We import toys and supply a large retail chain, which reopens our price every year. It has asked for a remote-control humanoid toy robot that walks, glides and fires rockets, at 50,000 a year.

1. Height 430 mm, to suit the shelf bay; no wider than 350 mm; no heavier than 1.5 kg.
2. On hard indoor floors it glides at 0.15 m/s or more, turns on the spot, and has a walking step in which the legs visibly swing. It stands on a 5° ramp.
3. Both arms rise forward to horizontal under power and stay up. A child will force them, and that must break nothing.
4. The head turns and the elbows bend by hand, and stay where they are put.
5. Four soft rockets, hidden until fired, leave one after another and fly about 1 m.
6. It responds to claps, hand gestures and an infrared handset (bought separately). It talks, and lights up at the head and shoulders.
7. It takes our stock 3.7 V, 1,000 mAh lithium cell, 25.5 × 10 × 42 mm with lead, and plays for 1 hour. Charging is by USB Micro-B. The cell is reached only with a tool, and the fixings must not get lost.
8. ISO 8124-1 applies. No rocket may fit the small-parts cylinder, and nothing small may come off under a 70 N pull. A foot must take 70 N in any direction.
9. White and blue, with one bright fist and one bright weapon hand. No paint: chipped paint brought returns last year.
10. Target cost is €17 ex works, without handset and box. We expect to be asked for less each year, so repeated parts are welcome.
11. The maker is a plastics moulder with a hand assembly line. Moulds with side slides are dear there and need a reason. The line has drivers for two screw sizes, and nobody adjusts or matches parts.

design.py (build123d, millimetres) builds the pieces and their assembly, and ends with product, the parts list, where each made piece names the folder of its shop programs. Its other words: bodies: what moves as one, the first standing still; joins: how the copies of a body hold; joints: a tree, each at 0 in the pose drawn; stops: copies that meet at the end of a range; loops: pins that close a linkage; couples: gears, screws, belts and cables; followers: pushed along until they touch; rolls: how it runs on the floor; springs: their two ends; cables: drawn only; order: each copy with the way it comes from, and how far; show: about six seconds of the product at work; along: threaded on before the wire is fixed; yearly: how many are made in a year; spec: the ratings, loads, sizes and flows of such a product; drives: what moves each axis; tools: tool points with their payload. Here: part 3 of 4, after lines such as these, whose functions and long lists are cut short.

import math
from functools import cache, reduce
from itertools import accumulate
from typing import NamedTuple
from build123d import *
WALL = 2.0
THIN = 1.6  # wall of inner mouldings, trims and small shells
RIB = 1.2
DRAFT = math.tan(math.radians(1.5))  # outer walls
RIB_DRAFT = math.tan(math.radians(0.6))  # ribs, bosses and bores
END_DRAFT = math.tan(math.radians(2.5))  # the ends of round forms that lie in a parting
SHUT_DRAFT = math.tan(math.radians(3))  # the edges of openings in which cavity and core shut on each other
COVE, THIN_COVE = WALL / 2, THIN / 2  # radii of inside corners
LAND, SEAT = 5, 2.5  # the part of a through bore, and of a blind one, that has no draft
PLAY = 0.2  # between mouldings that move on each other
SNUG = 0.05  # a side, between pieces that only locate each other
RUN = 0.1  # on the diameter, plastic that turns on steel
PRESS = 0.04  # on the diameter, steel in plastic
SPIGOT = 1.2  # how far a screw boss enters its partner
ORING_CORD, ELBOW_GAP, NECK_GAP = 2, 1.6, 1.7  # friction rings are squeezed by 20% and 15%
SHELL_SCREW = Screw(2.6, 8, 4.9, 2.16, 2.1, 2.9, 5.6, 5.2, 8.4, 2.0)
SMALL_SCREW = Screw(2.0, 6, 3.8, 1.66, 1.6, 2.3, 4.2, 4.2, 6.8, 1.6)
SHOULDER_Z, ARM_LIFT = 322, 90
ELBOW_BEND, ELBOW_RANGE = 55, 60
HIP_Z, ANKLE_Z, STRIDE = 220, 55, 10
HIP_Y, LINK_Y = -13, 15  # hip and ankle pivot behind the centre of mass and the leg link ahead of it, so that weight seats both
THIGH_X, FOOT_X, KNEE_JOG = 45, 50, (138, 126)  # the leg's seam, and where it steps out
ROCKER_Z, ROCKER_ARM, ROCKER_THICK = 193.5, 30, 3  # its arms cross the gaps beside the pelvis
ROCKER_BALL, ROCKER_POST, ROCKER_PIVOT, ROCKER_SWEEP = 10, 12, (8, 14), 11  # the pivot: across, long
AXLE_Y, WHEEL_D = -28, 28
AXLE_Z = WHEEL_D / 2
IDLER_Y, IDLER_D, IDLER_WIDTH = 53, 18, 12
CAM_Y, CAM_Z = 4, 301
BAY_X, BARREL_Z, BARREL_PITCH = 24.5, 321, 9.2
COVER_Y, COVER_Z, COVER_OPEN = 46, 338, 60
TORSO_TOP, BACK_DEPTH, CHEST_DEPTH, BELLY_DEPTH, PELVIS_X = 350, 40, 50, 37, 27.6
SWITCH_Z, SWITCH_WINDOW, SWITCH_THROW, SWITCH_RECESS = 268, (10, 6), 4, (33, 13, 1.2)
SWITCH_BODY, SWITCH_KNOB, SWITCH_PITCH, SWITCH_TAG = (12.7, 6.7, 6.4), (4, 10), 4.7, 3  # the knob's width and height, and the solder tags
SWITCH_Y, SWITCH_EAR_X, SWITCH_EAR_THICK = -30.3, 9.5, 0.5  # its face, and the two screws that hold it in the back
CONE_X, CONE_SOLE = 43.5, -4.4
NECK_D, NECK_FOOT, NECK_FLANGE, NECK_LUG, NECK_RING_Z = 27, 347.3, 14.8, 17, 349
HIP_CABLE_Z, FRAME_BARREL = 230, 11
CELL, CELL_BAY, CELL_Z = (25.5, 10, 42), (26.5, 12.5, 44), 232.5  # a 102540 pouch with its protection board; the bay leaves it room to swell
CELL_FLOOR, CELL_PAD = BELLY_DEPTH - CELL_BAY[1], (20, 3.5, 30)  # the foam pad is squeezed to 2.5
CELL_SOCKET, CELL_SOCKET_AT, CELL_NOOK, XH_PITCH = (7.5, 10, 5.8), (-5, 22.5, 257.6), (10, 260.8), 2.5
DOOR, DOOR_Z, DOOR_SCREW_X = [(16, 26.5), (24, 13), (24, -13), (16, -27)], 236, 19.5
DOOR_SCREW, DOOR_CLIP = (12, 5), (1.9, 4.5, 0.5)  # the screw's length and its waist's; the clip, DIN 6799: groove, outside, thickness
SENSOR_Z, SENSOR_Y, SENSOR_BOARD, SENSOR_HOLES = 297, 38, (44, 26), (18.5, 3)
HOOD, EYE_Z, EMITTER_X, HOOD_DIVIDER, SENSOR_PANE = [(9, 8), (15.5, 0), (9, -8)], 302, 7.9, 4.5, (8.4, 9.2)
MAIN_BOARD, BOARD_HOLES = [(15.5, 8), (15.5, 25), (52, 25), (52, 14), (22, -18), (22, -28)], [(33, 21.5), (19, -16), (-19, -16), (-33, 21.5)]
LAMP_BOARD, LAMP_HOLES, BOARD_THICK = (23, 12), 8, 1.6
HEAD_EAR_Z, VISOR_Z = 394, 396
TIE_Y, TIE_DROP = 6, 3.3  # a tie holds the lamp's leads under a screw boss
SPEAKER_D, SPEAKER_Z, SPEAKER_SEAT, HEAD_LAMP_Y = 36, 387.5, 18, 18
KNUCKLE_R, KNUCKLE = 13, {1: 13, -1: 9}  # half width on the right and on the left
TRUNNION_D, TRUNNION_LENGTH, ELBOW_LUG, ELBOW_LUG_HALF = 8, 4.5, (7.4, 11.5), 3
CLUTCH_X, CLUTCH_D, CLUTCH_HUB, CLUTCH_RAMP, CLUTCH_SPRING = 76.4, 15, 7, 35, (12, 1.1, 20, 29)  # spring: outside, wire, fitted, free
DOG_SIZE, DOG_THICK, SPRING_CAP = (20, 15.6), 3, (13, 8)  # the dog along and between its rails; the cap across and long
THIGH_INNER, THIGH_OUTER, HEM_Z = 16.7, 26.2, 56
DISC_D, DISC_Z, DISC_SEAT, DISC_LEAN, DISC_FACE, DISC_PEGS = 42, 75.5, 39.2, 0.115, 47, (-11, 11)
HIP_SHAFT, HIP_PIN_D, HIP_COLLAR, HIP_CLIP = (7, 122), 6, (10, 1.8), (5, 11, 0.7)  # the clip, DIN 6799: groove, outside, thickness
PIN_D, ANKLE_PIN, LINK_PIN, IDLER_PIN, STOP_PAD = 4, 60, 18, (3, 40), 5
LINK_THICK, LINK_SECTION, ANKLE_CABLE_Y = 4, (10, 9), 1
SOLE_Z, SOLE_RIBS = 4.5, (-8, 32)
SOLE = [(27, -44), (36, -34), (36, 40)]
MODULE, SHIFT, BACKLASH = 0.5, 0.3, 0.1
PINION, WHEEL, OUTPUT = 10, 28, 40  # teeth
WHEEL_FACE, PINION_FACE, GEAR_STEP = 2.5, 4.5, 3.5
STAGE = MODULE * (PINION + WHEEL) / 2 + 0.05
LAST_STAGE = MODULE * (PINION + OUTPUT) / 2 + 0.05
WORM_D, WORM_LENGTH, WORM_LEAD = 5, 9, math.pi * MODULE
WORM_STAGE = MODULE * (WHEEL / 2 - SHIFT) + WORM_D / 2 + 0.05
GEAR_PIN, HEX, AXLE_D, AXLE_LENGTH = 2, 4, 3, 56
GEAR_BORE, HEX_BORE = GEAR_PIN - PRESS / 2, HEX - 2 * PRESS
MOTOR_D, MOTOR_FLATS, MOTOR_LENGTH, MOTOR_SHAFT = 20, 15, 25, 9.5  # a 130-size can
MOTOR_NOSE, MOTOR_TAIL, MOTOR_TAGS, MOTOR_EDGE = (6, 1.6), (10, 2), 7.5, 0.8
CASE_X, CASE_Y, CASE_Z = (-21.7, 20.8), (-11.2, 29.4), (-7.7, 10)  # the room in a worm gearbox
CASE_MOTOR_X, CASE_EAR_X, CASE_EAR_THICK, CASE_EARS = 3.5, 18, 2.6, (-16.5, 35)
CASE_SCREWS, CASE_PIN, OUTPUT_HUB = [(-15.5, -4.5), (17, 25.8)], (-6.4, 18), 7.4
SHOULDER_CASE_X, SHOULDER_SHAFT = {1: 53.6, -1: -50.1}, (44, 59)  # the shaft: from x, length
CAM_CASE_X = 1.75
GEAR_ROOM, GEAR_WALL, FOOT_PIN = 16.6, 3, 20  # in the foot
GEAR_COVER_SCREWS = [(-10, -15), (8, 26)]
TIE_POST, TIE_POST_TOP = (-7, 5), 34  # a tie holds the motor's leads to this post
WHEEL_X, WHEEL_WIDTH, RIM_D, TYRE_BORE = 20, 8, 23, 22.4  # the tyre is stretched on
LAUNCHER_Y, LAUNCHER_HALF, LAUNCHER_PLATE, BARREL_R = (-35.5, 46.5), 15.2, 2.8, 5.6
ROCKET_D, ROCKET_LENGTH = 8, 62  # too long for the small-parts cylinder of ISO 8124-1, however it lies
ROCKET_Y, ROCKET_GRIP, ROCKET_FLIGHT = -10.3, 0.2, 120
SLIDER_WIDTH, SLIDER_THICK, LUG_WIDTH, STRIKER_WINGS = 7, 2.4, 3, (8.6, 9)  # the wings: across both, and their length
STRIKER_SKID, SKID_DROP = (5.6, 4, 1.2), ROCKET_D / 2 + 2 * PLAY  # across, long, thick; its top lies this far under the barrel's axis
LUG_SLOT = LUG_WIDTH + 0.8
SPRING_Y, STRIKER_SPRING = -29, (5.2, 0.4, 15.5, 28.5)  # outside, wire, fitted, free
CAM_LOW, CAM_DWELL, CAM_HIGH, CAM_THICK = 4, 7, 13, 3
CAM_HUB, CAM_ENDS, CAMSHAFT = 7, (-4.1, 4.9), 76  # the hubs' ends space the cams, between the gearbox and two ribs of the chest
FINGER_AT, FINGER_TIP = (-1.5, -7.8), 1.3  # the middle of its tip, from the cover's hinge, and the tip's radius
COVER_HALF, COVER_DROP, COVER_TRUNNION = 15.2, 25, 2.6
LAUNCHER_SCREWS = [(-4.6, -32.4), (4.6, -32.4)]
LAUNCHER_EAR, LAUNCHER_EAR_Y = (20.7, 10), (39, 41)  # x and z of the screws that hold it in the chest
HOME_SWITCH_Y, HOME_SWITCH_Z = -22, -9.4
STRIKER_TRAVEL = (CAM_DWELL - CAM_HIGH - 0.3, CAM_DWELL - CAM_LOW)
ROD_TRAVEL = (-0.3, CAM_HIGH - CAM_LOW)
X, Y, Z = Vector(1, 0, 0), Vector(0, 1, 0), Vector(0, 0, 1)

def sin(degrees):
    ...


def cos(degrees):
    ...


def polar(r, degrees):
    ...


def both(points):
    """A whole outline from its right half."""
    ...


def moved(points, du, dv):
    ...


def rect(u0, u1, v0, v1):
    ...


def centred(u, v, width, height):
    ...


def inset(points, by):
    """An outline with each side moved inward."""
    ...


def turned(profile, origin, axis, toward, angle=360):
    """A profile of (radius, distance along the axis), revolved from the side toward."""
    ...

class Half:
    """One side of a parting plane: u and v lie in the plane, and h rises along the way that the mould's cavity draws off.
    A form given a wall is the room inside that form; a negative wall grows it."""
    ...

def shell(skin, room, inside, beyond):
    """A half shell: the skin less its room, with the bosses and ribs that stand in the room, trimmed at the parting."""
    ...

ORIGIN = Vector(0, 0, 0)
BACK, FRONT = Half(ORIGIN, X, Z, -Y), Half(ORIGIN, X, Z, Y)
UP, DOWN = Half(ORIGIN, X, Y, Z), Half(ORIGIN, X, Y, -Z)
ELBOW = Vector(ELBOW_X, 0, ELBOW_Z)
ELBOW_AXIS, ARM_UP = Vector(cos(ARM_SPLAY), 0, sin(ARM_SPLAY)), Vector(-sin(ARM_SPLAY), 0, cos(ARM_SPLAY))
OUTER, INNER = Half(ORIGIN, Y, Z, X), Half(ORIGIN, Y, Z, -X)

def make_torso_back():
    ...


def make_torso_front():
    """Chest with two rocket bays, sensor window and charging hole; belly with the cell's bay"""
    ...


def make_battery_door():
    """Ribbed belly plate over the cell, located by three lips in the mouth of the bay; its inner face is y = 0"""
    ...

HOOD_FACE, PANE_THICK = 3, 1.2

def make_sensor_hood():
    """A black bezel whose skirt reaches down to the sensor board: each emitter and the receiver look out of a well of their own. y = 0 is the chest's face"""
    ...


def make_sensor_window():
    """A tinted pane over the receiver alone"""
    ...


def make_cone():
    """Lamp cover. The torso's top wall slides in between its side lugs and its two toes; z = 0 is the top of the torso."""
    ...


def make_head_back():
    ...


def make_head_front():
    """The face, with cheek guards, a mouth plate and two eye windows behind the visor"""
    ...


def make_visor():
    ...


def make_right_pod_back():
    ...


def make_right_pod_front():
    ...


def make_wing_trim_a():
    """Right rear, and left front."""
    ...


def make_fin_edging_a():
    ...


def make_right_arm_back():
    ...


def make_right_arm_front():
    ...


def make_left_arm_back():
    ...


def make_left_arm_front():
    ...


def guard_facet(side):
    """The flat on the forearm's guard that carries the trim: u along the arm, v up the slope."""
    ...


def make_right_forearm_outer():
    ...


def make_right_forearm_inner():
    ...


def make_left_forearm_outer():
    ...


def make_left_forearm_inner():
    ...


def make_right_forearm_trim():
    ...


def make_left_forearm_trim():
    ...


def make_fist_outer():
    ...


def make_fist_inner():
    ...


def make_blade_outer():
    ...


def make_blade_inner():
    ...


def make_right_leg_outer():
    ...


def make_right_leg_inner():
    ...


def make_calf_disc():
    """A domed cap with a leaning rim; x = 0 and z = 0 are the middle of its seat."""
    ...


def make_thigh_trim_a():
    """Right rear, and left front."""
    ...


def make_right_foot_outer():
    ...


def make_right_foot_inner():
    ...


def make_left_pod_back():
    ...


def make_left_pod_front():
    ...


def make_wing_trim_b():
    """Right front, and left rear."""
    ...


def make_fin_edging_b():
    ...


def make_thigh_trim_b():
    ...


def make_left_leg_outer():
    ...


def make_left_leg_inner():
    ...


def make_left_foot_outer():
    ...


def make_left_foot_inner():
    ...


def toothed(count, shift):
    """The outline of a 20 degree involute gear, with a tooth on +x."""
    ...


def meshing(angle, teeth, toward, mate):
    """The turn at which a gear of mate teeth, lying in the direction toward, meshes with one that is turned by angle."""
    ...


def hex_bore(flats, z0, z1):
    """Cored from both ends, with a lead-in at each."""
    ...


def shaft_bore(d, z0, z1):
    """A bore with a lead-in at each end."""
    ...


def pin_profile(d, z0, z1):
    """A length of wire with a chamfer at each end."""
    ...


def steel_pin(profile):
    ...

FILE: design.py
def make_pinion():
    with BuildPart() as part:
        extrude(toothed(PINION, SHIFT), PINION_FACE + 0.5)
        add(shaft_bore(GEAR_BORE, 0, PINION_FACE + 0.5), mode=Mode.SUBTRACT)
    return part.part


def make_step_gear():
    with BuildPart() as part:
        extrude(toothed(WHEEL, -SHIFT), WHEEL_FACE)
        extrude(toothed(PINION, SHIFT), WHEEL_FACE + PINION_FACE)
        add(turned([(2.1, 0), (5, 0), (4.8, 0.9), (2.3, 0.9)], ORIGIN, Z, X), mode=Mode.SUBTRACT)
        add(shaft_bore(GEAR_BORE, 0, WHEEL_FACE + PINION_FACE), mode=Mode.SUBTRACT)
    return part.part


def make_axle_gear():
    with BuildPart() as part:
        extrude(toothed(WHEEL, -SHIFT), 4)
        add(turned([(3.2, 4), (5, 4), (4.8, 1.8), (3.4, 1.8)], ORIGIN, Z, X), mode=Mode.SUBTRACT)
        add(shaft_bore(AXLE_D - PRESS, 0, 4), mode=Mode.SUBTRACT)
    return part.part


OUTPUT_Z = (5.1, 9.6)


def make_output_gear():
    """Its hollow hub runs in both halves of the case, and a hexagon shaft is pressed in from either side."""
    low, high = CASE_Z[0] - THIN + 0.2, CASE_Z[1] + THIN - 0.2
    with BuildPart() as part:
        extrude(toothed(OUTPUT, -SHIFT).moved(Pos(0, 0, OUTPUT_Z[0])), OUTPUT_Z[1] - OUTPUT_Z[0])
        add(turned([(4.9, OUTPUT_Z[1]), (8, OUTPUT_Z[1]), (7.8, OUTPUT_Z[0] + 1.8), (5.1, OUTPUT_Z[0] + 1.8)], ORIGIN, Z, X), mode=Mode.SUBTRACT)
        add([UP.post(0, 0, OUTPUT_HUB, OUTPUT_Z[0], end, RIB_DRAFT) for end in (low, high)])
        add(hex_bore(HEX_BORE, low, high), mode=Mode.SUBTRACT)
    return part.part


def make_worm():
    """One start, right-handed; the groove crosses +x at z = 0."""
    tip, root, flank = WORM_D / 2 + 0.9 * MODULE, WORM_D / 2 - 1.1 * MODULE, math.tan(math.radians(20))
    def half_groove(r):
        return WORM_LEAD / 4 + 0.07 + (r - WORM_D / 2) * flank
    section = Face(Wire.make_polygon([(r, 0, way * half_groove(r)) for r, way in ((root, -1), (tip + 0.1, -1), (tip + 0.1, 1), (root, 1))]))
    groove = Solid.sweep(section, Edge.make_helix(WORM_LEAD, WORM_LEAD, WORM_D / 2), is_frenet=True)
    with BuildPart() as part:
        add(turned([(0, 0), (root - 0.1, 0), (root - 0.1, 0.6), (tip, 1.4), (tip, WORM_LENGTH - 1), (root - 0.1, WORM_LENGTH - 0.2), (root - 0.1, WORM_LENGTH),
                    (0, WORM_LENGTH)], ORIGIN, Z, Vector(-1, 1, 0).normalized()))
        for turn in range(-1, math.ceil(WORM_LENGTH / WORM_LEAD) + 1):
            add(groove.moved(Pos(0, 0, turn * WORM_LEAD)), mode=Mode.SUBTRACT)
        add(shaft_bore(GEAR_BORE, 0, WORM_LENGTH), mode=Mode.SUBTRACT)
    return part.part


# ================================================================ worm gearbox, 314 to 1: both shoulders and the launchers
CASE_GEARS = [(LAST_STAGE, STAGE), (LAST_STAGE, 0)]  # the worm's wheel, then the middle gear
CASE_WORM_Y = STAGE + WORM_STAGE


def gearbox_half(half):
    depth = CASE_Z[1] if half is UP else -CASE_Z[0]
    x1, y1 = CASE_X[1] + THIN, CASE_Y[1] + THIN
    case = half.tub(inset(rect(*CASE_X, *CASE_Y), -THIN), 0, depth + THIN, THIN_COVE + THIN)
    ears = [half.pad(rect(CASE_EAR_X - CASE_EAR_THICK, CASE_EAR_X, y - math.copysign(5, y), y + math.copysign(3.2, y)), 0, 4, RIB_DRAFT) for y in CASE_EARS]
    room = half.tub(rect(*CASE_X, *CASE_Y), -2, depth, THIN_COVE)
    inside = [half.rib(rect(CASE_MOTOR_X + 0.15, CASE_MOTOR_X + 1.5, CASE_WORM_Y - 4.9, y1), 0, 20)]
    if half is UP:
        skin = case.fuse(*ears, *(half.post(*at, 5.5, depth, depth + THIN + 1.2, 0.2) for at in CASE_GEARS))
        inside += [*(half.boss(*at, screw=SMALL_SCREW) for at in CASE_SCREWS),
                   *(half.rib(centred(x, CASE_WORM_Y, RIB, 10), MOTOR_FLATS / 2 + 0.1, 20) for x in (-16, -2))]
        holes = [*(half.pilot(room, *at, screw=SMALL_SCREW) for at in CASE_SCREWS), *(half.hole(*at, GEAR_PIN + 0.1, 0, sum(CASE_PIN) + 0.2) for at in CASE_GEARS),
                 half.hole(0, 0, OUTPUT_HUB + 0.2, 0, 20)]
    else:
        skin = case.fuse(*ears)
        inside += [*(half.head_boss(*at, screw=SMALL_SCREW) for at in CASE_SCREWS), half.rib(rect(CASE_SCREWS[1][0] - 1.5, x1, CASE_SCREWS[1][1] - 1.5, y1), 0, 20),
                   *(half.post(*at, 4.6, 2, 20) for at in CASE_GEARS), half.post(0, 0, 9.8, 0.25 - OUTPUT_Z[0], 20)]
        holes = [*(half.head_holes(*at, screw=SMALL_SCREW) for at in CASE_SCREWS), *(half.hole(*at, GEAR_PIN + 0.1, 0, 0.2 - CASE_PIN[0]) for at in CASE_GEARS),
                 half.post(0, 0, OUTPUT_HUB + 0.3, -OUTPUT_Z[0], 20, RIB_DRAFT)]
    with BuildPart() as part:
        add(shell(skin, room, inside, half.beyond()))
        add(holes + gearbox_notches(), mode=Mode.SUBTRACT)
    return part.part


def gearbox_notches():
    """Seats for the motor's nose and tail, ways for its tags, and the holes of the mounting ears."""
    tail = CASE_X[0] - 3, CASE_X[0] + 0.2
    return [UP.rod(0, CASE_WORM_Y, X, MOTOR_NOSE[0] + 0.1, CASE_MOTOR_X - 1, CASE_MOTOR_X + 3), UP.rod(0, CASE_WORM_Y, X, MOTOR_TAIL[0] + 0.1, *tail),
            *(UP.rod(0, CASE_WORM_Y + way * MOTOR_TAGS, X, 2.6, *tail) for way in (1, -1)),
            *(UP.rod(0, y, X, SHELL_SCREW.clearance, CASE_EAR_X - 4, CASE_EAR_X + 1) for y in CASE_EARS)]


def make_gearbox_pin():
    return steel_pin(pin_profile(GEAR_PIN, 0, CASE_PIN[1]))


def make_gearbox_base():
    return gearbox_half(DOWN)


def make_gearbox_lid():
    return gearbox_half(UP)


# ================================================================ slip clutch of the shoulder
def hex_shaft(length):
    with BuildPart() as part:
        with BuildSketch():
            RegularPolygon(HEX / 2, 6, major_radius=False)
        extrude(amount=length)
    return part.part


def make_shoulder_shaft():
    return hex_shaft(SHOULDER_SHAFT[1])


def make_camshaft():
    return hex_shaft(CAMSHAFT)


def clutch_teeth(play):
    """Six radial ridges with greased ramps. With the spring's 20 N at the crest, and the drag of the rails and the spring's end counted, they slip at
    0.14 N m at a friction of 0.1, at 0.19 at 0.2, and dry at 0.28: 21, 28 and 41 MPa on the output gear's teeth."""
    top, height = 0.45 + play, 1 + play
    foot = top + height / math.tan(math.radians(CLUTCH_RAMP))
    ridge = OUTER.pad([(-foot, -0.01), (foot, -0.01), (top, height), (-top, height)], 4.4 - play, 7.1 + play, 0)
    return [ridge.rotate(Axis.Z, 60 * k) for k in range(6)]


def make_clutch_disc():
    length = 11.6
    with BuildPart() as part:
        add(UP.post(0, 0, CLUTCH_D, 0, WALL, RIB_DRAFT))
        add(UP.post(0, 0, CLUTCH_HUB, WALL, length, RIB_DRAFT))
        with Locations((0, 0, WALL)):
            add(clutch_teeth(0))
        add(hex_bore(HEX_BORE, 0, length), mode=Mode.SUBTRACT)
    return part.part


def make_clutch_dog():
    """Oblong, so that it slides lightly between two rails of the arm while it bears the torque; its sleeve guides the spring."""
    long, wide = (size / 2 for size in DOG_SIZE)
    with BuildPart() as part:
        add(UP.pad(both([(long - 1, wide), (long, wide - 1), (long, 1 - wide), (long - 1, -wide)]), 0, DOG_THICK, RIB_DRAFT))
        add(UP.post(0, 0, CLUTCH_SPRING[0] - 2 * CLUTCH_SPRING[1] - 0.2, DOG_THICK, DOG_THICK + 4, RIB_DRAFT))
        add(clutch_teeth(0.05), mode=Mode.SUBTRACT)
        add(UP.post(0, 0, CLUTCH_HUB + 0.25, 0, DOG_THICK + 4, RIB_DRAFT), mode=Mode.SUBTRACT)
    return part.part


def make_spring_cap():
    """Pressed on the shaft's end, it holds the spring shut, so that the clutch goes into the arm as one cartridge; z = 0 is its back."""
    (d, length), spigot = SPRING_CAP, (CLUTCH_SPRING[0] - 2 * CLUTCH_SPRING[1] - 0.2) / 2
    with BuildPart() as part:
        add(UP.turned(0, 0, [(d / 2, 0), (d / 2 - 0.05, THIN), (spigot, THIN), (spigot - 0.3, THIN + 1.2), (CLUTCH_HUB / 2, THIN + 1.2), (CLUTCH_HUB / 2 - 0.1, length)]))
        add(hex_bore(HEX_BORE, 0, length), mode=Mode.SUBTRACT)
    return part.part


def coil(outside, wire, fitted, free):
    with BuildPart() as part:
        with BuildSketch():
            Circle(outside / 2)
            Circle(outside / 2 - wire, mode=Mode.SUBTRACT)
        extrude(amount=fitted)
    return part.part


def make_clutch_spring():
    return coil(*CLUTCH_SPRING)


def make_striker_spring():
    return coil(*STRIKER_SPRING)


# ================================================================ hips
# With 70 N on a foot, the shaft sees 440 MPa sideways, a link's pin 230 MPa from the toe, and the rocker 45 MPa fore and aft.
FRAME_X, CLIP_POCKET = PELVIS_X + 0.5, (3.3, HIP_CLIP[1] + 2 * PLAY)  # the pocket: half its length, and its width
COLLAR_AT, PIN_END = THIGH_X - THIGH_INNER + STOP_PAD + 0.1, FOOT_X + LINK_THICK / 2
CLIP_X = CLIP_POCKET[0] - 0.1 - HIP_CLIP[2]
HIP_GROOVE = (CLIP_X, CLIP_X + HIP_CLIP[2] + 0.05)
HIP_PIN_PROFILE = [*pin_profile(HIP_PIN_D, 0.2, PIN_END)[:3], *((d / 2, COLLAR_AT + k * HIP_COLLAR[1]) for d, k in ((HIP_PIN_D, 0), (HIP_COLLAR[0], 0), (HIP_COLLAR[0], 1), (HIP_PIN_D, 1))),
                   *pin_profile(HIP_PIN_D, 0.2, PIN_END)[3:]]
HIP_KNURL = 6  # each way from the middle of the shaft
ROCKER = [(5, 12), (20, 7), (27.5, 4.3), (ROCKER_ARM, 4)]  # a quarter of its outline


def frame_bores(side):
    """A close fit for the shaft, which is tight in the middle, and for the link's pin."""
    shaft, pin, tight = (HIP_SHAFT[0] + SNUG) / 2, (HIP_PIN_D + SNUG) / 2, (HIP_SHAFT[0] - PRESS) / 2
    return [UP.barrel(0, y, X * side, [*start, (r, FRAME_X - 0.5), (r + 0.6, FRAME_X + 0.4), (0, FRAME_X + 0.4)])
            for y, r, start in ((HIP_Y, shaft, [(0, 0), (tight, 0), (tight, HIP_KNURL), (shaft, HIP_KNURL + 4)]), (LINK_Y, pin, [(0, CLIP_POCKET[0] - 0.5), (pin, CLIP_POCKET[0] - 0.5)]))]


def clip_pocket():
    length, width = CLIP_POCKET
    return UP.rib(centred(0, LINK_Y, 2 * length - 0.1, width), -width / 2, width)


def make_pelvis_frame():
    """Carries the hip shaft, the pins of both links and the rocker's pivot; z = 0 is at the height of the hips."""
    r, inner, box = FRAME_BARREL / 2, PELVIS_X - WALL - 0.5, CLIP_POCKET[1] / 2 + THIN
    foot = ROCKER_Z + ROCKER_THICK / 2 + PLAY - HIP_Z
    with BuildPart() as part:
        add(UP.pad(both([(inner, LINK_Y), (inner, HIP_Y - r - 1.5)]), -1.2, 1.2, 0))
        add([UP.barrel(0, y, X, [(0, -FRAME_X), (r, -FRAME_X), (r, FRAME_X), (0, FRAME_X)], r) for y in (HIP_Y, LINK_Y)])
        add([half.pad(centred(0, LINK_Y, 2 * (CLIP_POCKET[0] + WALL), 2 * box), 0, box, RIB_DRAFT) for half in (UP, DOWN)])
        add(UP.post(0, HIP_Y, ROCKER_POST, foot, 0))
        add([UP.socket(0, HIP_Y, ROCKER_PIVOT[0] + RUN, foot, foot + ROCKER_PIVOT[1], -r - 0.5), clip_pocket(), *frame_bores(1), *frame_bores(-1)], mode=Mode.SUBTRACT)
    return part.part


def make_rocker():
    """A lozenge with a slice of a ball at each end, and a hollow pivot that stands in the frame's post."""
    r, top = ROCKER_PIVOT[0] / 2, ROCKER_THICK / 2 + ROCKER_PIVOT[1]
    with BuildPart() as part:
        with BuildSketch():
            Polygon(*both([*ROCKER, *((x, -y) for x, y in ROCKER[::-1])])[::-1], align=None)
        extrude(amount=ROCKER_THICK / 2, both=True)
        with Locations((ROCKER_ARM, 0, 0), (-ROCKER_ARM, 0, 0)):
            Sphere(ROCKER_BALL / 2)
        split(bisect_by=Plane.XY.offset(ROCKER_THICK / 2), keep=Keep.BOTTOM)
        split(bisect_by=Plane.XY.offset(-ROCKER_THICK / 2), keep=Keep.TOP)
        add(UP.turned(0, 0, [(r, 0), (r, LAND), (r - 0.1, top - 0.5), (r - 0.6, top)]))
        add(UP.post(0, 0, 3.2, top - WALL, -ROCKER_THICK), mode=Mode.SUBTRACT)
    return part.part


def make_hip_shaft():
    d, length = HIP_SHAFT
    return steel_pin(pin_profile(d, -length / 2, length / 2))


def make_hip_pin():
    """Its collar bears inside the leg and a clip holds its groove in the frame, so that the leg can't leave the shaft; z = 0 is the robot's middle."""
    with BuildPart() as part:
        add(steel_pin(HIP_PIN_PROFILE))
        add(turned(rect(HIP_CLIP[0] / 2, HIP_PIN_D, *HIP_GROOVE), ORIGIN, Z, X), mode=Mode.SUBTRACT)
    return part.part

def make_leg_link():
    """An H section along +y from its ankle eye; the sleeve on its hip eye keeps it in line."""
    length, sleeve, (width, depth) = HIP_Z - ANKLE_Z, FOOT_X - COLLAR_AT - HIP_COLLAR[1] - PLAY, LINK_SECTION
    with BuildPart() as part:
        for half in (UP, DOWN):
            add(half.pad(rect(-width / 2, width / 2, 0, length), 0, 1.6, RIB_DRAFT))
            add(half.pad(rect(-width / 2, width / 2, 15, length - 7), 0, depth / 2, RIB_DRAFT))
            add(half.pad(rect(WALL - width / 2, width / 2 - WALL, 14, length - 6), 1.6, depth, -DRAFT), mode=Mode.SUBTRACT)
            add([half.post(0, y, width + 0.6, 0, LINK_THICK / 2, DRAFT) for y in (0, length)])
        add(UP.post(0, length, width - 0.2, LINK_THICK / 2, sleeve, RIB_DRAFT))
        add([shaft_bore(PIN_D + RUN, -LINK_THICK / 2, LINK_THICK / 2), UP.bearing(0, length, HIP_PIN_D + RUN, -LINK_THICK / 2, sleeve)], mode=Mode.SUBTRACT)
    return part.part


# ================================================================ foot drive, 61.5 to 1, about the foot's seam
FOOT_GEARS = [(1.5 + GEAR_STEP * k, AXLE_Y + (3 - k) * STAGE) for k in range(3)]  # x and y, from the motor on
FOOT_MOTOR_Y, AXLE_GEAR_X = AXLE_Y + 4 * STAGE, 12.2
SEAM_UP, SEAM_DOWN = Half((0, 0, AXLE_Z), X, Y, Z), Half((0, 0, AXLE_Z), X, Y, -Z)
GEAR_BOX = (-GEAR_ROOM - GEAR_WALL, GEAR_ROOM + GEAR_WALL, AXLE_Y - 9.6, FOOT_MOTOR_Y + MOTOR_D / 2 + 2.4)


def gear_rooms():
    x0, _, y0, y1 = GEAR_BOX
    return [rect(0, GEAR_ROOM, y0 + THIN, y1 - THIN), rect(x0 + WALL, -GEAR_WALL, y0 + THIN, y1 - THIN)]


def drive_notches():
    """Bearings of axle and pins, and the motor's cradle."""
    ends = GEAR_ROOM / 2 - FOOT_PIN / 2 - 0.15, GEAR_ROOM / 2 + FOOT_PIN / 2 + 0.15
    can = SEAM_UP.rod(0, FOOT_MOTOR_Y, X, MOTOR_D + 0.15, -22, -16) & UP.pad(rect(-30, 0, -20, 40), AXLE_Z - MOTOR_FLATS / 2 - 0.08, AXLE_Z + MOTOR_FLATS / 2 + 0.08, 0)
    return [SEAM_UP.rod(0, AXLE_Y, X, AXLE_D + 0.2, -21, 21), *(SEAM_UP.rod(0, y, X, GEAR_PIN + 0.1, *ends) for _, y in FOOT_GEARS),
            SEAM_UP.rod(0, FOOT_MOTOR_Y, X, MOTOR_NOSE[0] + 0.1, -GEAR_WALL - 1, 1), can]


def make_sole():
    top = SOLE_Z + THIN
    tail = -GEAR_WALL - MOTOR_LENGTH - MOTOR_TAIL[1] - 0.3
    with BuildPart() as part:
        add(UP.pad(both(SOLE), SOLE_Z, top))
        add(UP.rib(rect(*GEAR_BOX), AXLE_Z, top - 0.5))
        fillet(part.edges(Select.NEW), THIN_COVE)
        add([UP.tub(room, AXLE_Z, top, THIN_COVE) for room in gear_rooms()], mode=Mode.SUBTRACT)
        add(UP.rib(centred(tail - 0.8, FOOT_MOTOR_Y, THIN, 5), AXLE_Z + 3, top - 0.5))
        add([UP.post(*at, SHELL_SCREW.boss, AXLE_Z + SPIGOT, top - 0.5) for at in GEAR_COVER_SCREWS])
        add([UP.pad(centred(side * 36, y, 4.6, 1.8), 0, 10, 0) for side in (1, -1) for y in SOLE_RIBS], mode=Mode.SUBTRACT)
        add([UP.pad(centred(side * (WHEEL_X + WHEEL_WIDTH / 2 + 0.4), AXLE_Y, WHEEL_WIDTH + 1.2, 24.4), 0, 10, 0) for side in (1, -1)], mode=Mode.SUBTRACT)
        add([*drive_notches(), *(SEAM_DOWN.socket(*at, SHELL_SCREW.pilot, -SPIGOT, 5, AXLE_Z - top) for at in GEAR_COVER_SCREWS)], mode=Mode.SUBTRACT)
    return part.part


def make_gear_cover():
    depth = MOTOR_FLATS / 2 + 0.3
    with BuildPart() as part:
        add(SEAM_UP.tub(rect(*GEAR_BOX), 0, depth + THIN, THIN_COVE + THIN))
        add([SEAM_UP.tub(room, 0, depth, THIN_COVE) for room in gear_rooms()], mode=Mode.SUBTRACT)
        add([SEAM_UP.post(*GEAR_COVER_SCREWS[0], SHELL_SCREW.head_boss, 0, depth + 0.5), SEAM_UP.post(*GEAR_COVER_SCREWS[1], SHELL_SCREW.head_boss, 0, 6, RIB_DRAFT)])
        add(UP.post(*TIE_POST, SHELL_SCREW.boss, TIE_POST_TOP, AXLE_Z + depth + 0.5))
        add(UP.post(*TIE_POST, 2.4, AXLE_Z + depth + THIN, TIE_POST_TOP), mode=Mode.SUBTRACT)
        add([*drive_notches(), *(SEAM_UP.head_holes(*at) for at in GEAR_COVER_SCREWS)], mode=Mode.SUBTRACT)
    return part.part


def make_axle():
    return steel_pin(pin_profile(AXLE_D, -AXLE_LENGTH / 2, AXLE_LENGTH / 2))


def make_gear_pin():
    return steel_pin(pin_profile(GEAR_PIN, 0, FOOT_PIN))


def spoked(rim, width, hub, bore):
    """A rim and a hub with a web between them, drafted from the web outward."""
    middle, lean = width / 2, RIB_DRAFT * width
    with BuildPart() as part:
        with BuildSketch(Plane.XZ) as section:
            Polygon((bore / 2, 0), (rim / 2 - lean / 2, 0), (rim / 2, middle), (rim / 2 - lean / 2, width), (bore / 2, width), align=None)
            for edge, web in ((0, middle - THIN / 2), (width, middle + THIN / 2)):
                Polygon((hub / 2, edge), (rim / 2 - THIN, edge), (rim / 2 - THIN - lean, web), (hub / 2 + lean, web), align=None, mode=Mode.SUBTRACT)
            fillet([corner for corner in section.vertices() if math.isclose(abs(corner.Y - middle), THIN / 2)], THIN_COVE)
        revolve(axis=Axis.Z)
        add(shaft_bore(bore, 0, width) if width == WHEEL_WIDTH else UP.bearing(0, 0, bore, 0, width), mode=Mode.SUBTRACT)
    return part.part


def make_wheel():
    return spoked(RIM_D, WHEEL_WIDTH, 6.2, AXLE_D - PRESS)


def make_idler():
    return spoked(IDLER_D, IDLER_WIDTH, 6, IDLER_PIN[0] + 0.2)


def make_tyre():
    with BuildPart() as part:
        with BuildSketch(Plane.XZ) as section:
            Polygon(*rect(TYRE_BORE / 2, WHEEL_D / 2, 0.2, WHEEL_WIDTH - 0.2), align=None)
            fillet(section.vertices().group_by(Axis.X)[-1], 1.2)
        revolve(axis=Axis.Z)
    return part.part


# ================================================================ launchers
SPRING_END = SPRING_Y + STRIKER_SPRING[2]
LUG_DROP = BARREL_Z - CAM_Z + 0.5
STRIKER_LUG, ROD_LUG = (SPRING_END, CAM_Y - CAM_DWELL), (CAM_Y - CAM_HIGH - 3, CAM_Y - CAM_HIGH)
FINGER_OPEN = Vector(0, *FINGER_AT).rotate(Axis.X, COVER_OPEN)
ROD_NOSE = COVER_Y + FINGER_OPEN.Y - FINGER_TIP - ROD_TRAVEL[1]  # at home it stands clear of the finger, so that the cover falls shut


def launcher_channels():
    """Barrels with a band that grips the rocket's tail, grooves for the sliders, and pockets for their springs."""
    channels = []
    for x in (-BARREL_PITCH, 0, BARREL_PITCH):
        width, rear, front = (STRIKER_WINGS[0], SPRING_Y, ROCKET_Y + STRIKER_TRAVEL[1] + 0.3) if x else (SLIDER_WIDTH, SPRING_END - 7, 50)
        channels += [UP.rod(x, 0, Y, STRIKER_SPRING[0] + 0.5, SPRING_Y, ROCKET_Y + 0.5 if x else SPRING_END + ROD_TRAVEL[1] + 1),
                     FRONT.pad(centred(x, 0, width + 2 * PLAY, SLIDER_THICK + 2 * PLAY), rear, front, 0)]
        if x:
            bore, band = ROCKET_D / 2 + PLAY, ROCKET_D / 2 - ROCKET_GRIP / 2
            channels.append(UP.barrel(x, ROCKET_Y, Y, [(0, -0.2), (bore, -0.2), (bore, 0.3), (band, 0.8), (band, 2), (bore, 3), (bore, ROCKET_LENGTH), (0, ROCKET_LENGTH)], bore))
    return channels


def launcher_barrels(half):
    """The walls of both barrels, which rise from the plate in coves."""
    with BuildPart() as part:
        with BuildSketch(Plane.XZ) as section:
            Rectangle(2 * LAUNCHER_HALF - 0.4, 2 * LAUNCHER_PLATE)
            with Locations((-BARREL_PITCH, 0), (BARREL_PITCH, 0)):
                Circle(BARREL_R)
            fillet([corner for corner in section.vertices() if abs(corner.X) < BARREL_PITCH + BARREL_R and abs(corner.Y) > 1], COVE)
        extrude(amount=LAUNCHER_Y[1], both=True)
        add(half.pad(rect(-20, 20, ROCKET_Y - 2, LAUNCHER_Y[1] - 0.1), 0, 2 * BARREL_R, END_DRAFT), mode=Mode.INTERSECT)
    return part.part


def skid_way(x):
    """The outline that a striker's skid sweeps, with its play."""
    (width, length, _), (back, forth), front = STRIKER_SKID, STRIKER_TRAVEL, STRIKER_LUG[1]
    return inset(rect(x - width / 2, x + width / 2, front - length + back, front + forth), -PLAY)


def skid_troughs():
    return [DOWN.pad(skid_way(x), SKID_DROP + STRIKER_SKID[2] + PLAY, 0, -SHUT_DRAFT) for x in (-BARREL_PITCH, BARREL_PITCH)]


def skid_rails(x):
    """The floor and walls of a trough under a barrel, on each side of the slot for the lug and its cam."""
    floor = SKID_DROP + STRIKER_SKID[2] + PLAY + RIB
    return DOWN.rib(inset(skid_way(x), -RIB), floor, LAUNCHER_PLATE - 0.5) - DOWN.pad(centred(x, 0, LUG_SLOT, 60), 0, floor + 1, -RIB_DRAFT)


def launcher_half(half, rails=()):
    rear, front = LAUNCHER_Y
    with BuildPart() as part:
        add(half.pad(both([(LAUNCHER_HALF + 2.2, front), (LAUNCHER_HALF + 2.2, front - 10), (LAUNCHER_HALF, front - 10), (LAUNCHER_HALF, rear)]), 0,
                     LAUNCHER_PLATE, RIB_DRAFT))
        add([launcher_barrels(half), *rails])
        add([half.barrel(x, 0, Y, [(0, SPRING_Y - 1.4), (4.2, SPRING_Y - 1.2), (4.2, 1.6), (0, 1.9)]) for x in (-BARREL_PITCH, 0, BARREL_PITCH)])
        add([half.beyond(), *launcher_channels()], mode=Mode.SUBTRACT)
    return part.part


def make_launcher_tray():
    with BuildPart() as part:
        add(launcher_half(DOWN, [skid_rails(x) for x in (-BARREL_PITCH, BARREL_PITCH)]))
        add(skid_troughs(), mode=Mode.SUBTRACT)
        for x in (-BARREL_PITCH, 0, BARREL_PITCH):  # slots for the lugs; their ends stop the sliders
            (rear, front), (back, forth) = (STRIKER_LUG, STRIKER_TRAVEL) if x else (ROD_LUG, ROD_TRAVEL)
            add(DOWN.pad(rect(x - LUG_SLOT / 2, x + LUG_SLOT / 2, rear + back - 0.2, front + forth + 0.2), 0, 6, -RIB_DRAFT), mode=Mode.SUBTRACT)
        add([DOWN.post(*at, SMALL_SCREW.boss, 5, 2) for at in LAUNCHER_SCREWS])
        add(DOWN.post(0, HOME_SWITCH_Y, SMALL_SCREW.boss, -HOME_SWITCH_Z, 3.4))
        add([*(DOWN.hole(*at, SMALL_SCREW.pilot, 0, 5) for at in LAUNCHER_SCREWS), DOWN.hole(0, HOME_SWITCH_Y, SMALL_SCREW.pilot, 4, 10)], mode=Mode.SUBTRACT)
    return part.part


def make_launcher_lid():
    with BuildPart() as part:
        add(launcher_half(UP))
        add(UP.pad(rect(-LUG_SLOT / 2, LUG_SLOT / 2, ROD_NOSE - 5, 50), 0, 6, 0), mode=Mode.SUBTRACT)
        # two posts shut the cover's trunnions into the chest
        add([UP.rib(centred(way * (LAUNCHER_HALF + 1.15), COVER_Y - 5.3, 1.6, 7), COVER_Z - BARREL_Z + 2, 2) for way in (1, -1)])
        # two forked ears are screwed to the chest, against the push of the springs
        (x, z), (rear, front) = LAUNCHER_EAR, LAUNCHER_EAR_Y
        for way in (1, -1):
            add(UP.pad(rect(way * (LAUNCHER_HALF + 1), way * (x + 3.2), rear - 0.1, front), 0, z + 2.5, RIB_DRAFT))
            add(UP.rib(centred(way * x, front, SMALL_SCREW.clearance, 8), z - SMALL_SCREW.clearance / 2, z + 3), mode=Mode.SUBTRACT)
        for at in LAUNCHER_SCREWS:
            add([UP.hole(*at, SMALL_SCREW.clearance, 0, 5), UP.hole(*at, 4, SMALL_SCREW.floor, 5)], mode=Mode.SUBTRACT)
    return part.part


def slider(width, nose):
    """A flat bar with a tongue for its spring."""
    return UP.pad(both([(width / 2, nose), (width / 2, SPRING_END), (1.6, SPRING_END), (1.6, SPRING_END - 5), (1, SPRING_END - 6)]), -SLIDER_THICK / 2, SLIDER_THICK / 2, 0)


def slider_lug(span):
    """It hangs behind a cam."""
    return DOWN.rib(rect(-LUG_WIDTH / 2, LUG_WIDTH / 2, *span), LUG_DROP, SLIDER_THICK / 2) & DOWN.pad(rect(-5, 5, SPRING_END, 50), 0, 30, RIB_DRAFT)


def rocket_way():
    """Where the striker's lug passes under the rocket."""
    return UP.pad(rect(-LUG_WIDTH, LUG_WIDTH, ROCKET_Y - 0.1, STRIKER_LUG[1] + 1), -SKID_DROP, 0, -SHUT_DRAFT)


def make_striker():
    """A short head, guided at the rear by two wings beside its spring, and at the front by a skid under the rocket."""
    (width, length), (across, long, thick) = STRIKER_WINGS, STRIKER_SKID
    with BuildPart() as part:
        add(slider_lug(STRIKER_LUG))
        add(DOWN.pad(rect(-across / 2, across / 2, STRIKER_LUG[1] - long, STRIKER_LUG[1]), SKID_DROP, SKID_DROP + thick, RIB_DRAFT))
        add(rocket_way(), mode=Mode.SUBTRACT)
        add(slider(width, ROCKET_Y - 0.2))
        add([UP.pad(rect(way * (STRIKER_SPRING[0] / 2 + 0.3), way * width / 2, SPRING_END - length, SPRING_END + 1), -SLIDER_THICK / 2, SLIDER_THICK / 2, 0) for way in (1, -1)])
    return part.part


def make_cover_rod():
    with BuildPart() as part:
        add([slider(SLIDER_WIDTH, ROD_NOSE + 0.1), slider_lug(ROD_LUG)])
        add(UP.rib(rect(-LUG_WIDTH / 2, LUG_WIDTH / 2, ROD_NOSE - 3.5, ROD_NOSE - 0.01), COVER_Z - BARREL_Z + FINGER_OPEN.Z + 1, SLIDER_THICK / 2))
    return part.part


def cam(base, corners, meets):
    """A plate cam on a hub: a base circle, and a lobe through these corners that comes back to it at the angles given."""
    with BuildPart() as part:
        with BuildSketch(Plane.XY.offset(-CAM_THICK / 2)):
            with BuildLine():
                Polyline(polar(base, meets[0]), *corners, polar(base, meets[1]))
                ThreePointArc(polar(base, meets[1]), polar(base, 180), polar(base, meets[0]))
            make_face()
        extrude(amount=CAM_THICK)
        add([UP.post(0, 0, CAM_HUB, 0, end, RIB_DRAFT) for end in CAM_ENDS])
        add(hex_bore(HEX_BORE, *CAM_ENDS), mode=Mode.SUBTRACT)
    return part.part


def make_trip_cam():
    """It draws the striker back, drops it onto the flat, and returns it to the dwell; it turns from +x toward +y."""
    flat = math.degrees(math.acos(CAM_LOW / CAM_DWELL))
    return cam(CAM_DWELL, [(CAM_LOW, 0.6), polar(CAM_HIGH, -3.5), polar(CAM_HIGH, 0)], (-flat, math.degrees(math.acos(CAM_DWELL / CAM_HIGH))))


def make_cover_cam():
    """Its lobe holds the rod back, and so the cover shut, for 20 degrees each side of home."""
    with BuildPart() as part:
        add(cam(CAM_LOW, [polar(CAM_HIGH, -20), polar(CAM_HIGH, 20)], (-5, 20 + math.degrees(math.acos(CAM_LOW / CAM_HIGH)))))
        with BuildSketch(Plane.XY.offset(-CAM_THICK / 2)):
            with BuildLine():
                arc = ThreePointArc(polar(CAM_HIGH, -20), polar(CAM_HIGH, 0), polar(CAM_HIGH, 20))
                Line(arc @ 1, arc @ 0)
            make_face()
        extrude(amount=CAM_THICK)
    return part.part


def bay_cover_body(wall=0.0):
    face = CHEST_DEPTH - COVER_Y
    outline = both([(COVER_HALF - 0.6, -3.5), (COVER_HALF - 0.6, 4.6 - COVER_DROP), (COVER_HALF - 4.6, 0.6 - COVER_DROP)])
    return FRONT.tiers(*((inset(outline, by), h) for by, h in ((wall, face - 1 - 1.5 * wall), (wall + 0.1, face + 0.3 - 0.4 * wall), (4 + 0.4 * wall, face + 4 - wall))))


def bay_cover_blank(top):
    return FRONT.pad(rect(-COVER_HALF, COVER_HALF, -COVER_DROP, 5), 0, top, RIB_DRAFT)


def make_bay_cover():
    """A chest plate on trunnions; the rod pushes the finger on its back. The origin is on its hinge."""
    face, tip = CHEST_DEPTH - COVER_Y, FINGER_AT
    with BuildPart() as part:
        with BuildSketch(Plane.YZ):
            with BuildLine():
                Polyline((face, 0), (face, -COVER_DROP), (face - THIN, -COVER_DROP), (face - THIN, 0))
                ThreePointArc((face - THIN, 0), polar(face - THIN, 45), (0, face - THIN))
                Line((0, face - THIN), (0, face))
                ThreePointArc((0, face), polar(face, 45), (face, 0))
            make_face()
        extrude(amount=COVER_HALF, both=True)
        add(bay_cover_blank(10), mode=Mode.INTERSECT)
        add(bay_cover_body())
        add(FRONT.rounded(bay_cover_body(THIN), THIN_COVE, face - 1 - 1.5 * THIN), mode=Mode.SUBTRACT)
        add(FRONT.rib(centred(0, tip[1], LUG_WIDTH, 2 * FINGER_TIP), tip[0], face + 3))
        add(OUTER.hole(*tip, 2 * FINGER_TIP, -LUG_WIDTH / 2, LUG_WIDTH / 2))
        for half in (OUTER, INNER):
            add(half.pad([(0, -1.8), (0, 3), (2, 2), (3, 0), (3, -1.9)], COVER_HALF - THIN, COVER_HALF, 0) & bay_cover_blank(10))
            add(half.hole(0, 0, COVER_TRUNNION, COVER_HALF - THIN, COVER_HALF + 2))
            # when shut, it rests on the launcher's front edge
            add(half.pad(rect(LAUNCHER_Y[1] - COVER_Y, face - 1, BARREL_Z - COVER_Z - 2, BARREL_Z - COVER_Z + 2), COVER_HALF - 1.4, COVER_HALF, 0) & bay_cover_blank(10))
    return part.part


def make_rocket():
    r, nose = ROCKET_D / 2, ROCKET_LENGTH - 9
    with BuildPart() as part:
        with BuildSketch(Plane.XZ):
            with BuildLine():
                Polyline((0, 0), (r - 0.5, 0), (r, 0.5), (r, nose))
                ThreePointArc((r, nose), (r - 0.5, nose + 4), (2, ROCKET_LENGTH - 1.3))
                RadiusArc((2, ROCKET_LENGTH - 1.3), (0, ROCKET_LENGTH), -2.2)
                Line((0, ROCKET_LENGTH), (0, 0))
            make_face()
        revolve(axis=Axis.Z)
    return part.part


# ================================================================ bare boards
def board(outline, holes):
    with BuildPart() as part:
        add(UP.pad(outline, 0, BOARD_THICK, 0))
        add([UP.hole(*at, 2.2, 0, BOARD_THICK) for at in holes], mode=Mode.SUBTRACT)
    return part.part


def make_main_board():
    """Its two wings lie beside the camshaft's gearbox."""
    return board(both(MAIN_BOARD), BOARD_HOLES)


def make_sensor_board():
    return board(centred(0, 0, *SENSOR_BOARD), both([SENSOR_HOLES]))


def make_lamp_board():
    return board(centred(0, 0, *LAMP_BOARD), both([(LAMP_HOLES, 0)]))


# ================================================================ bought parts
def make_motor_can():
    """130-size can, the shaft along +z from its front face."""
    with BuildPart() as part:
        with BuildSketch():
            Circle(MOTOR_D / 2)
            Rectangle(MOTOR_D, MOTOR_FLATS, mode=Mode.INTERSECT)
        extrude(amount=-MOTOR_LENGTH)
        fillet(part.faces().filter_by(Plane.XY).edges(), MOTOR_EDGE)
        add([UP.hole(0, 0, MOTOR_NOSE[0], 0, MOTOR_NOSE[1]), UP.hole(0, 0, MOTOR_TAIL[0], -MOTOR_LENGTH - MOTOR_TAIL[1], -1)])
        add([UP.pad(centred(x, 0, 0.4, 1.6), -MOTOR_LENGTH - 2.5, -1, 0) for x in (-MOTOR_TAGS, MOTOR_TAGS)])
        add(UP.hole(0, 0, GEAR_PIN + 0.05, -MOTOR_LENGTH - 0.1, 2), mode=Mode.SUBTRACT)
        add(UP.hole(0, 0, 13.4, -20.1, -2.9), mode=Mode.SUBTRACT)
    return part.part


def make_motor_rotor():
    with BuildPart() as part:
        add([UP.hole(0, 0, GEAR_PIN, -MOTOR_LENGTH, MOTOR_SHAFT), UP.hole(0, 0, 13, -20, -3)])
    return part.part


def tapping_screw(screw):
    r, head = screw.d / 2, screw.head / 2
    with BuildPart() as part:
        with BuildSketch(Plane.XZ):
            Polygon((0, -screw.length), (0.2 * r, -screw.length), (r, 0.8 * screw.d - screw.length), (r, 0), (head, 0), (head, 0.58 * screw.head_height),
                    (0.67 * head, screw.head_height), (0, screw.head_height), align=None)
        revolve(axis=Axis.Z)
        add([UP.pad(centred(0, 0, *size), 0.45 * screw.head_height, screw.head_height, 0) for size in ((screw.d, 0.5), (0.5, screw.d))], mode=Mode.SUBTRACT)
    return part.part


def make_door_screw():
    """A clip on its waist keeps it in the door."""
    length, waist = DOOR_SCREW
    with BuildPart() as part:
        add(tapping_screw(SHELL_SCREW._replace(length=length)))
        add(turned(rect(DOOR_CLIP[0] / 2, SHELL_SCREW.d, -waist, 0), ORIGIN, Z, X), mode=Mode.SUBTRACT)
    return part.part


def dowel(d, length):
    with BuildPart() as part:
        Cylinder(d / 2, length, align=(Align.CENTER, Align.CENTER, Align.MIN))
        chamfer(part.edges().filter_by(GeomType.CIRCLE), d / 10)
    return part.part


def o_ring(bore):
    with BuildPart() as part:
        Torus((bore + ORING_CORD) / 2, ORING_CORD / 2)
    return part.part


def e_clip(groove, outside, thick):
    """It opens toward +x."""
    with BuildPart() as part:
        with BuildSketch():
            Circle(outside / 2)
            Circle(groove / 2, mode=Mode.SUBTRACT)
            Rectangle(outside, 0.8 * groove, align=(Align.MIN, Align.CENTER), mode=Mode.SUBTRACT)
        extrude(amount=thick)
    return part.part


def make_cell():
    with BuildPart() as part:
        Box(*CELL)
        fillet(part.edges().filter_by(Axis.Z), 3)
    return part.part


def make_cell_pad():
    with BuildPart() as part:
        Box(*CELL_PAD)
    return part.part


def make_cell_socket():
    """With the cell's plug in it."""
    with BuildPart() as part:
        Box(*CELL_SOCKET)
    return part.part


def make_speaker():
    """It sounds toward +z."""
    r = SPEAKER_D / 2
    with BuildPart() as part:
        with BuildSketch(Plane.XZ):
            Polygon((0, -5.5), (8, -5.5), (8, -3), (r - 2, -2.4), (r, -1.8), (r, 0), (r - 2, 0), (6, -1.4), (0, -0.6), align=None)
        revolve(axis=Axis.Z)
    return part.part


def make_cable_tie():
    """Drawn tight round a boss and a pair of wires."""
    with BuildPart() as part:
        with BuildSketch():
            for band, mode in ((0.9, Mode.ADD), (0, Mode.SUBTRACT)):
                boss, wires = SHELL_SCREW.boss / 2 + 0.08 + band, 1.1 + band
                lean = math.degrees(math.asin((boss - wires) / TIE_DROP))
                Circle(boss, mode=mode)
                with Locations((0, -TIE_DROP)):
                    Circle(wires, mode=mode)
                Polygon(*both([polar(boss, -lean), *moved([polar(wires, -lean)], 0, -TIE_DROP)])[::-1], align=None, mode=mode)
        extrude(amount=1.25, both=True)
        add(UP.pad(rect(3.1, 6.4, -1.2, 2.8), -2, 2, 0))
    return part.part


def make_switch_body():
    """Its face is z = 0, with an ear at each end and three solder tags behind."""
    depth = SWITCH_BODY[2]
    with BuildPart() as part:
        add(UP.pad(centred(0, 0, *SWITCH_BODY[:2]), -depth, 0, 0))
        add(UP.pad(centred(0, 0, 2 * SWITCH_EAR_X + 4.4, SWITCH_BODY[1]), -SWITCH_EAR_THICK, 0, 0))
        add([UP.pad(centred(k * SWITCH_PITCH, 0, 0.5, 2), -depth - SWITCH_TAG, -1, 0) for k in (-1, 0, 1)])
        add([UP.hole(x, 0, SMALL_SCREW.clearance, -1, 1) for x in (-SWITCH_EAR_X, SWITCH_EAR_X)], mode=Mode.SUBTRACT)
        add([UP.pad(centred(0, 0, SWITCH_KNOB[0] + SWITCH_THROW + more, SWITCH_KNOB[0] + 0.1), -3.9, h, 0) for more, h in ((0, 0), (2, -2.3))], mode=Mode.SUBTRACT)
    return part.part


def make_switch_knob():
    width, height = SWITCH_KNOB
    with BuildPart() as part:
        add([UP.pad(centred(0, 0, width + more, width), -3.85, h, 0) for more, h in ((0, height), (2, -2.35))])
    return part.part


def make_home_switch():
    """A leaf switch, drawn pressed by the cover rod; the origin is its screw hole on the tray's boss."""
    touch = ROD_LUG[0] - HOME_SWITCH_Y
    with BuildPart() as part:
        add(UP.pad(rect(-3, 3, -3, touch - 0.6), -1.6, 0, 0))
        add(UP.pad(rect(-3, 3, 3, touch - 0.6), -3.5, 0, 0))
        add([UP.pad(rect(-1.2, 1.2, y - 0.3, y), -11, -1, 0) for y in (touch - 1, touch - 2)])
        add(UP.pad(rect(-1.2, 1.2, touch - 2.1, touch), -11, -10, 0))
        add(UP.hole(0, 0, SMALL_SCREW.clearance, -2, 0), mode=Mode.SUBTRACT)
    return part.part


# ================================================================ places
SIDES = {1: "right", -1: "left"}


def placed(origin, x_dir, z_dir):
    return Plane(origin, x_dir=x_dir, z_dir=z_dir).location


def sided(side, place):
    """A place on the right, or the same place on the left for the mirrored piece."""
    frame = Plane(place)
    return place if side > 0 else placed(*(Vector(-v.X, v.Y, v.Z) for v in (frame.origin, -frame.x_dir, frame.z_dir)))


HALF_TURN = Rot(0, 0, 180)
FOREARM_AT = placed(ELBOW, ELBOW_AXIS, Y * cos(ELBOW_BEND) + ARM_UP * sin(ELBOW_BEND))
FOOT_AT = [Pos(side * FOOT_X, 0, 0) for side in SIDES]
BAY_AT = [Pos(side * BAY_X, 0, BARREL_Z) for side in SIDES]
BARREL_AT = [bay * Pos(x, 0, 0) for bay in BAY_AT for x in (BARREL_PITCH, -BARREL_PITCH)]
CONE_AT = [Pos(side * CONE_X, 0, TORSO_TOP) for side in SIDES]
LAMP_AT = [*(cone * Pos(0, 0, CONE_SOLE - BOARD_THICK) * Rot(0, 0, 90) for cone in CONE_AT), placed((0, HEAD_LAMP_Y - BOARD_THICK, VISOR_Z), Z, Y)]
CASE_AT = [placed(at, Y, -X) for at in ((SHOULDER_CASE_X[1], 0, SHOULDER_Z), (SHOULDER_CASE_X[-1], 0, SHOULDER_Z), (CAM_CASE_X, CAM_Y, CAM_Z))]
CASE_MOTOR = placed((CASE_MOTOR_X, CASE_WORM_Y, 0), Y, X)
FOOT_MOTOR = placed((-GEAR_WALL, FOOT_MOTOR_Y, AXLE_Z), Y, X)
MOTOR_AT = [*(case * CASE_MOTOR for case in CASE_AT), *(foot * FOOT_MOTOR for foot in FOOT_AT)]
FIRING_ORDER = (1, 3, 4, 2)  # sixths of a turn at which the four strikers drop

# the turn of each gear, from the slow end back to the motor
MIDDLE_TURN = meshing(0, OUTPUT, 0, PINION)
WORM_WHEEL_TURN = meshing(MIDDLE_TURN, WHEEL, 90, PINION)
WORM_X = LAST_STAGE - WORM_LENGTH / 2
WORM_TURN = 180 - 360 * (LAST_STAGE - WORM_X - math.radians(WORM_WHEEL_TURN - 90) * MODULE * WHEEL / 2) / WORM_LEAD
CASE_GEAR_AT = [Pos(*at, GEAR_STEP * k - WHEEL_FACE / 2) * Rot(0, 0, turn) for k, (at, turn) in enumerate(zip(CASE_GEARS, (WORM_WHEEL_TURN, MIDDLE_TURN)))]
FOOT_TURNS = list(accumulate(range(4), lambda turn, _: meshing(turn, WHEEL, 0, PINION), initial=0))[::-1]
FOOT_GEAR_AT = [placed((x, y, AXLE_Z), Y, X) * Rot(0, 0, turn) for (x, y), turn in zip(FOOT_GEARS, FOOT_TURNS[1:])]


def along_x(x, y, z, side=1):
    return placed((side * x, y, z), -Y, X * side)


def head_seat(meet=0.0, screw=SHELL_SCREW):
    return meet + SPIGOT + screw.floor


if __name__ == "__main__":
    long_screw, short_screw = tapping_screw(SHELL_SCREW), tapping_screw(SMALL_SCREW)
    wing_a, wing_b, fin_a, fin_b, thigh_a, thigh_b = make_wing_trim_a(), make_wing_trim_b(), make_fin_edging_a(), make_fin_edging_b(), make_thigh_trim_a(), make_thigh_trim_b()
    cone, disc, lamp_board, step_gear = make_cone(), make_calf_disc(), make_lamp_board(), make_step_gear()
    base, lid, output_gear, worm, can, rotor = make_gearbox_base(), make_gearbox_lid(), make_output_gear(), make_worm(), make_motor_can(), make_motor_rotor()
    shaft, clutch_disc, dog, clutch_spring, spring_cap = make_shoulder_shaft(), make_clutch_disc(), make_clutch_dog(), make_clutch_spring(), make_spring_cap()
    sole, gear_cover, pinion, axle_gear = make_sole(), make_gear_cover(), make_pinion(), make_axle_gear()
    axle, wheel, tyre, idler = make_axle(), make_wheel(), make_tyre(), make_idler()
    tray, launcher_lid, striker, rod, spring, rocket = make_launcher_tray(), make_launcher_lid(), make_striker(), make_cover_rod(), make_striker_spring(), make_rocket()
    trip_cam, cover_cam, bay_cover, hip_pin, link = make_trip_cam(), make_cover_cam(), make_bay_cover(), make_hip_pin(), make_leg_link()
    case_pin, foot_pin, ankle_pin, link_pin, idler_pin = make_gearbox_pin(), make_gear_pin(), dowel(PIN_D, ANKLE_PIN), dowel(PIN_D, LINK_PIN), dowel(*IDLER_PIN)
    elbow_ring, cable_tie, hip_clip, door_clip, door_screw = o_ring(TRUNNION_D), make_cable_tie(), e_clip(*HIP_CLIP), e_clip(*DOOR_CLIP), make_door_screw()
    facets = {side: placed(facet.origin, facet.u, facet.pull) for side in SIDES for facet in [guard_facet(side)]}
    wheel_at = [foot * along_x(WHEEL_X, AXLE_Y, AXLE_Z, way) for foot in FOOT_AT for way in (1, -1)]
    home_at = BAY_AT[0] * Pos(0, HOME_SWITCH_Y, HOME_SWITCH_Z)
    switch_at = placed((0, SWITCH_Y, SWITCH_Z), X, -Y)
    assembly = Compound(children=[
        make_torso_front(),  # Torso front-1
        make_torso_back(),  # Torso back-1
        Pos(0, BELLY_DEPTH, DOOR_Z) * make_battery_door(),  # Battery door-1
        Pos(0, CHEST_DEPTH, EYE_Z) * make_sensor_hood(),  # Sensor hood-1
        Pos(0, CHEST_DEPTH + HOOD_FACE - PANE_THICK, EYE_Z) * make_sensor_window(),  # Sensor window-1
        *[place * cone for place in CONE_AT],  # Cone
        make_head_back(),  # Head back-1
        make_head_front(),  # Head front-1
        make_visor(),  # Visor-1
        Pos(0, 0, NECK_RING_Z) * o_ring(NECK_D + 2 * PLAY - 2 * NECK_GAP),  # Neck ring-1
        make_right_pod_back(),  # Right pod back-1
        make_right_pod_front(),  # Right pod front-1
        make_left_pod_back(),  # Left pod back-1
        make_left_pod_front(),  # Left pod front-1
        *[place * wing_a for place in (Location(), HALF_TURN)],  # Wing trim A
        *[place * wing_b for place in (Location(), HALF_TURN)],  # Wing trim B
        *[place * fin_a for place in (Location(), HALF_TURN)],  # Fin edging A
        *[place * fin_b for place in (Location(), HALF_TURN)],  # Fin edging B
        make_right_arm_back(),  # Right arm back-1
        make_right_arm_front(),  # Right arm front-1
        make_left_arm_back(),  # Left arm back-1
        make_left_arm_front(),  # Left arm front-1
        *[sided(side, placed(ELBOW + ELBOW_AXIS * way * (KNUCKLE[side] + PLAY + 1.4), Y, ELBOW_AXIS)) * elbow_ring for side in SIDES for way in (1, -1)],  # Elbow ring
        FOREARM_AT * make_right_forearm_outer(),  # Right forearm outer-1
        FOREARM_AT * make_right_forearm_inner(),  # Right forearm inner-1
        FOREARM_AT * facets[1] * make_right_forearm_trim(),  # Right forearm trim-1
        FOREARM_AT * make_blade_outer(),  # Blade outer-1
        FOREARM_AT * make_blade_inner(),  # Blade inner-1
        sided(-1, FOREARM_AT) * make_left_forearm_outer(),  # Left forearm outer-1
        sided(-1, FOREARM_AT) * make_left_forearm_inner(),  # Left forearm inner-1
        sided(-1, FOREARM_AT * facets[-1]) * make_left_forearm_trim(),  # Left forearm trim-1
        sided(-1, FOREARM_AT) * make_fist_outer(),  # Fist outer-1

        sided(-1, FOREARM_AT) * make_fist_inner(),  # Fist inner-1
        make_right_leg_outer(),  # Right leg outer-1
        make_right_leg_inner(),  # Right leg inner-1
        make_left_leg_outer(),  # Left leg outer-1
        make_left_leg_inner(),  # Left leg inner-1
        *[place * thigh_a for place in (Location(), HALF_TURN)],  # Thigh trim A
        *[place * thigh_b for place in (Location(), HALF_TURN)],  # Thigh trim B
        *[place * Pos(FOOT_X + DISC_SEAT, 0, DISC_Z) * disc for place in (Location(), HALF_TURN)],  # Calf disc
        FOOT_AT[0] * make_right_foot_outer(),  # Right foot outer-1
        FOOT_AT[0] * make_right_foot_inner(),  # Right foot inner-1
        FOOT_AT[1] * make_left_foot_outer(),  # Left foot outer-1
        FOOT_AT[1] * make_left_foot_inner(),  # Left foot inner-1
        # hips and ankles
        Pos(0, 0, HIP_Z) * make_pelvis_frame(),  # Pelvis frame-1
        Pos(0, HIP_Y, ROCKER_Z) * make_rocker(),  # Rocker-1
        along_x(0, HIP_Y, HIP_Z) * make_hip_shaft(),  # Hip shaft-1
        *[along_x(0, LINK_Y, HIP_Z, side) * hip_pin for side in SIDES],  # Hip pin
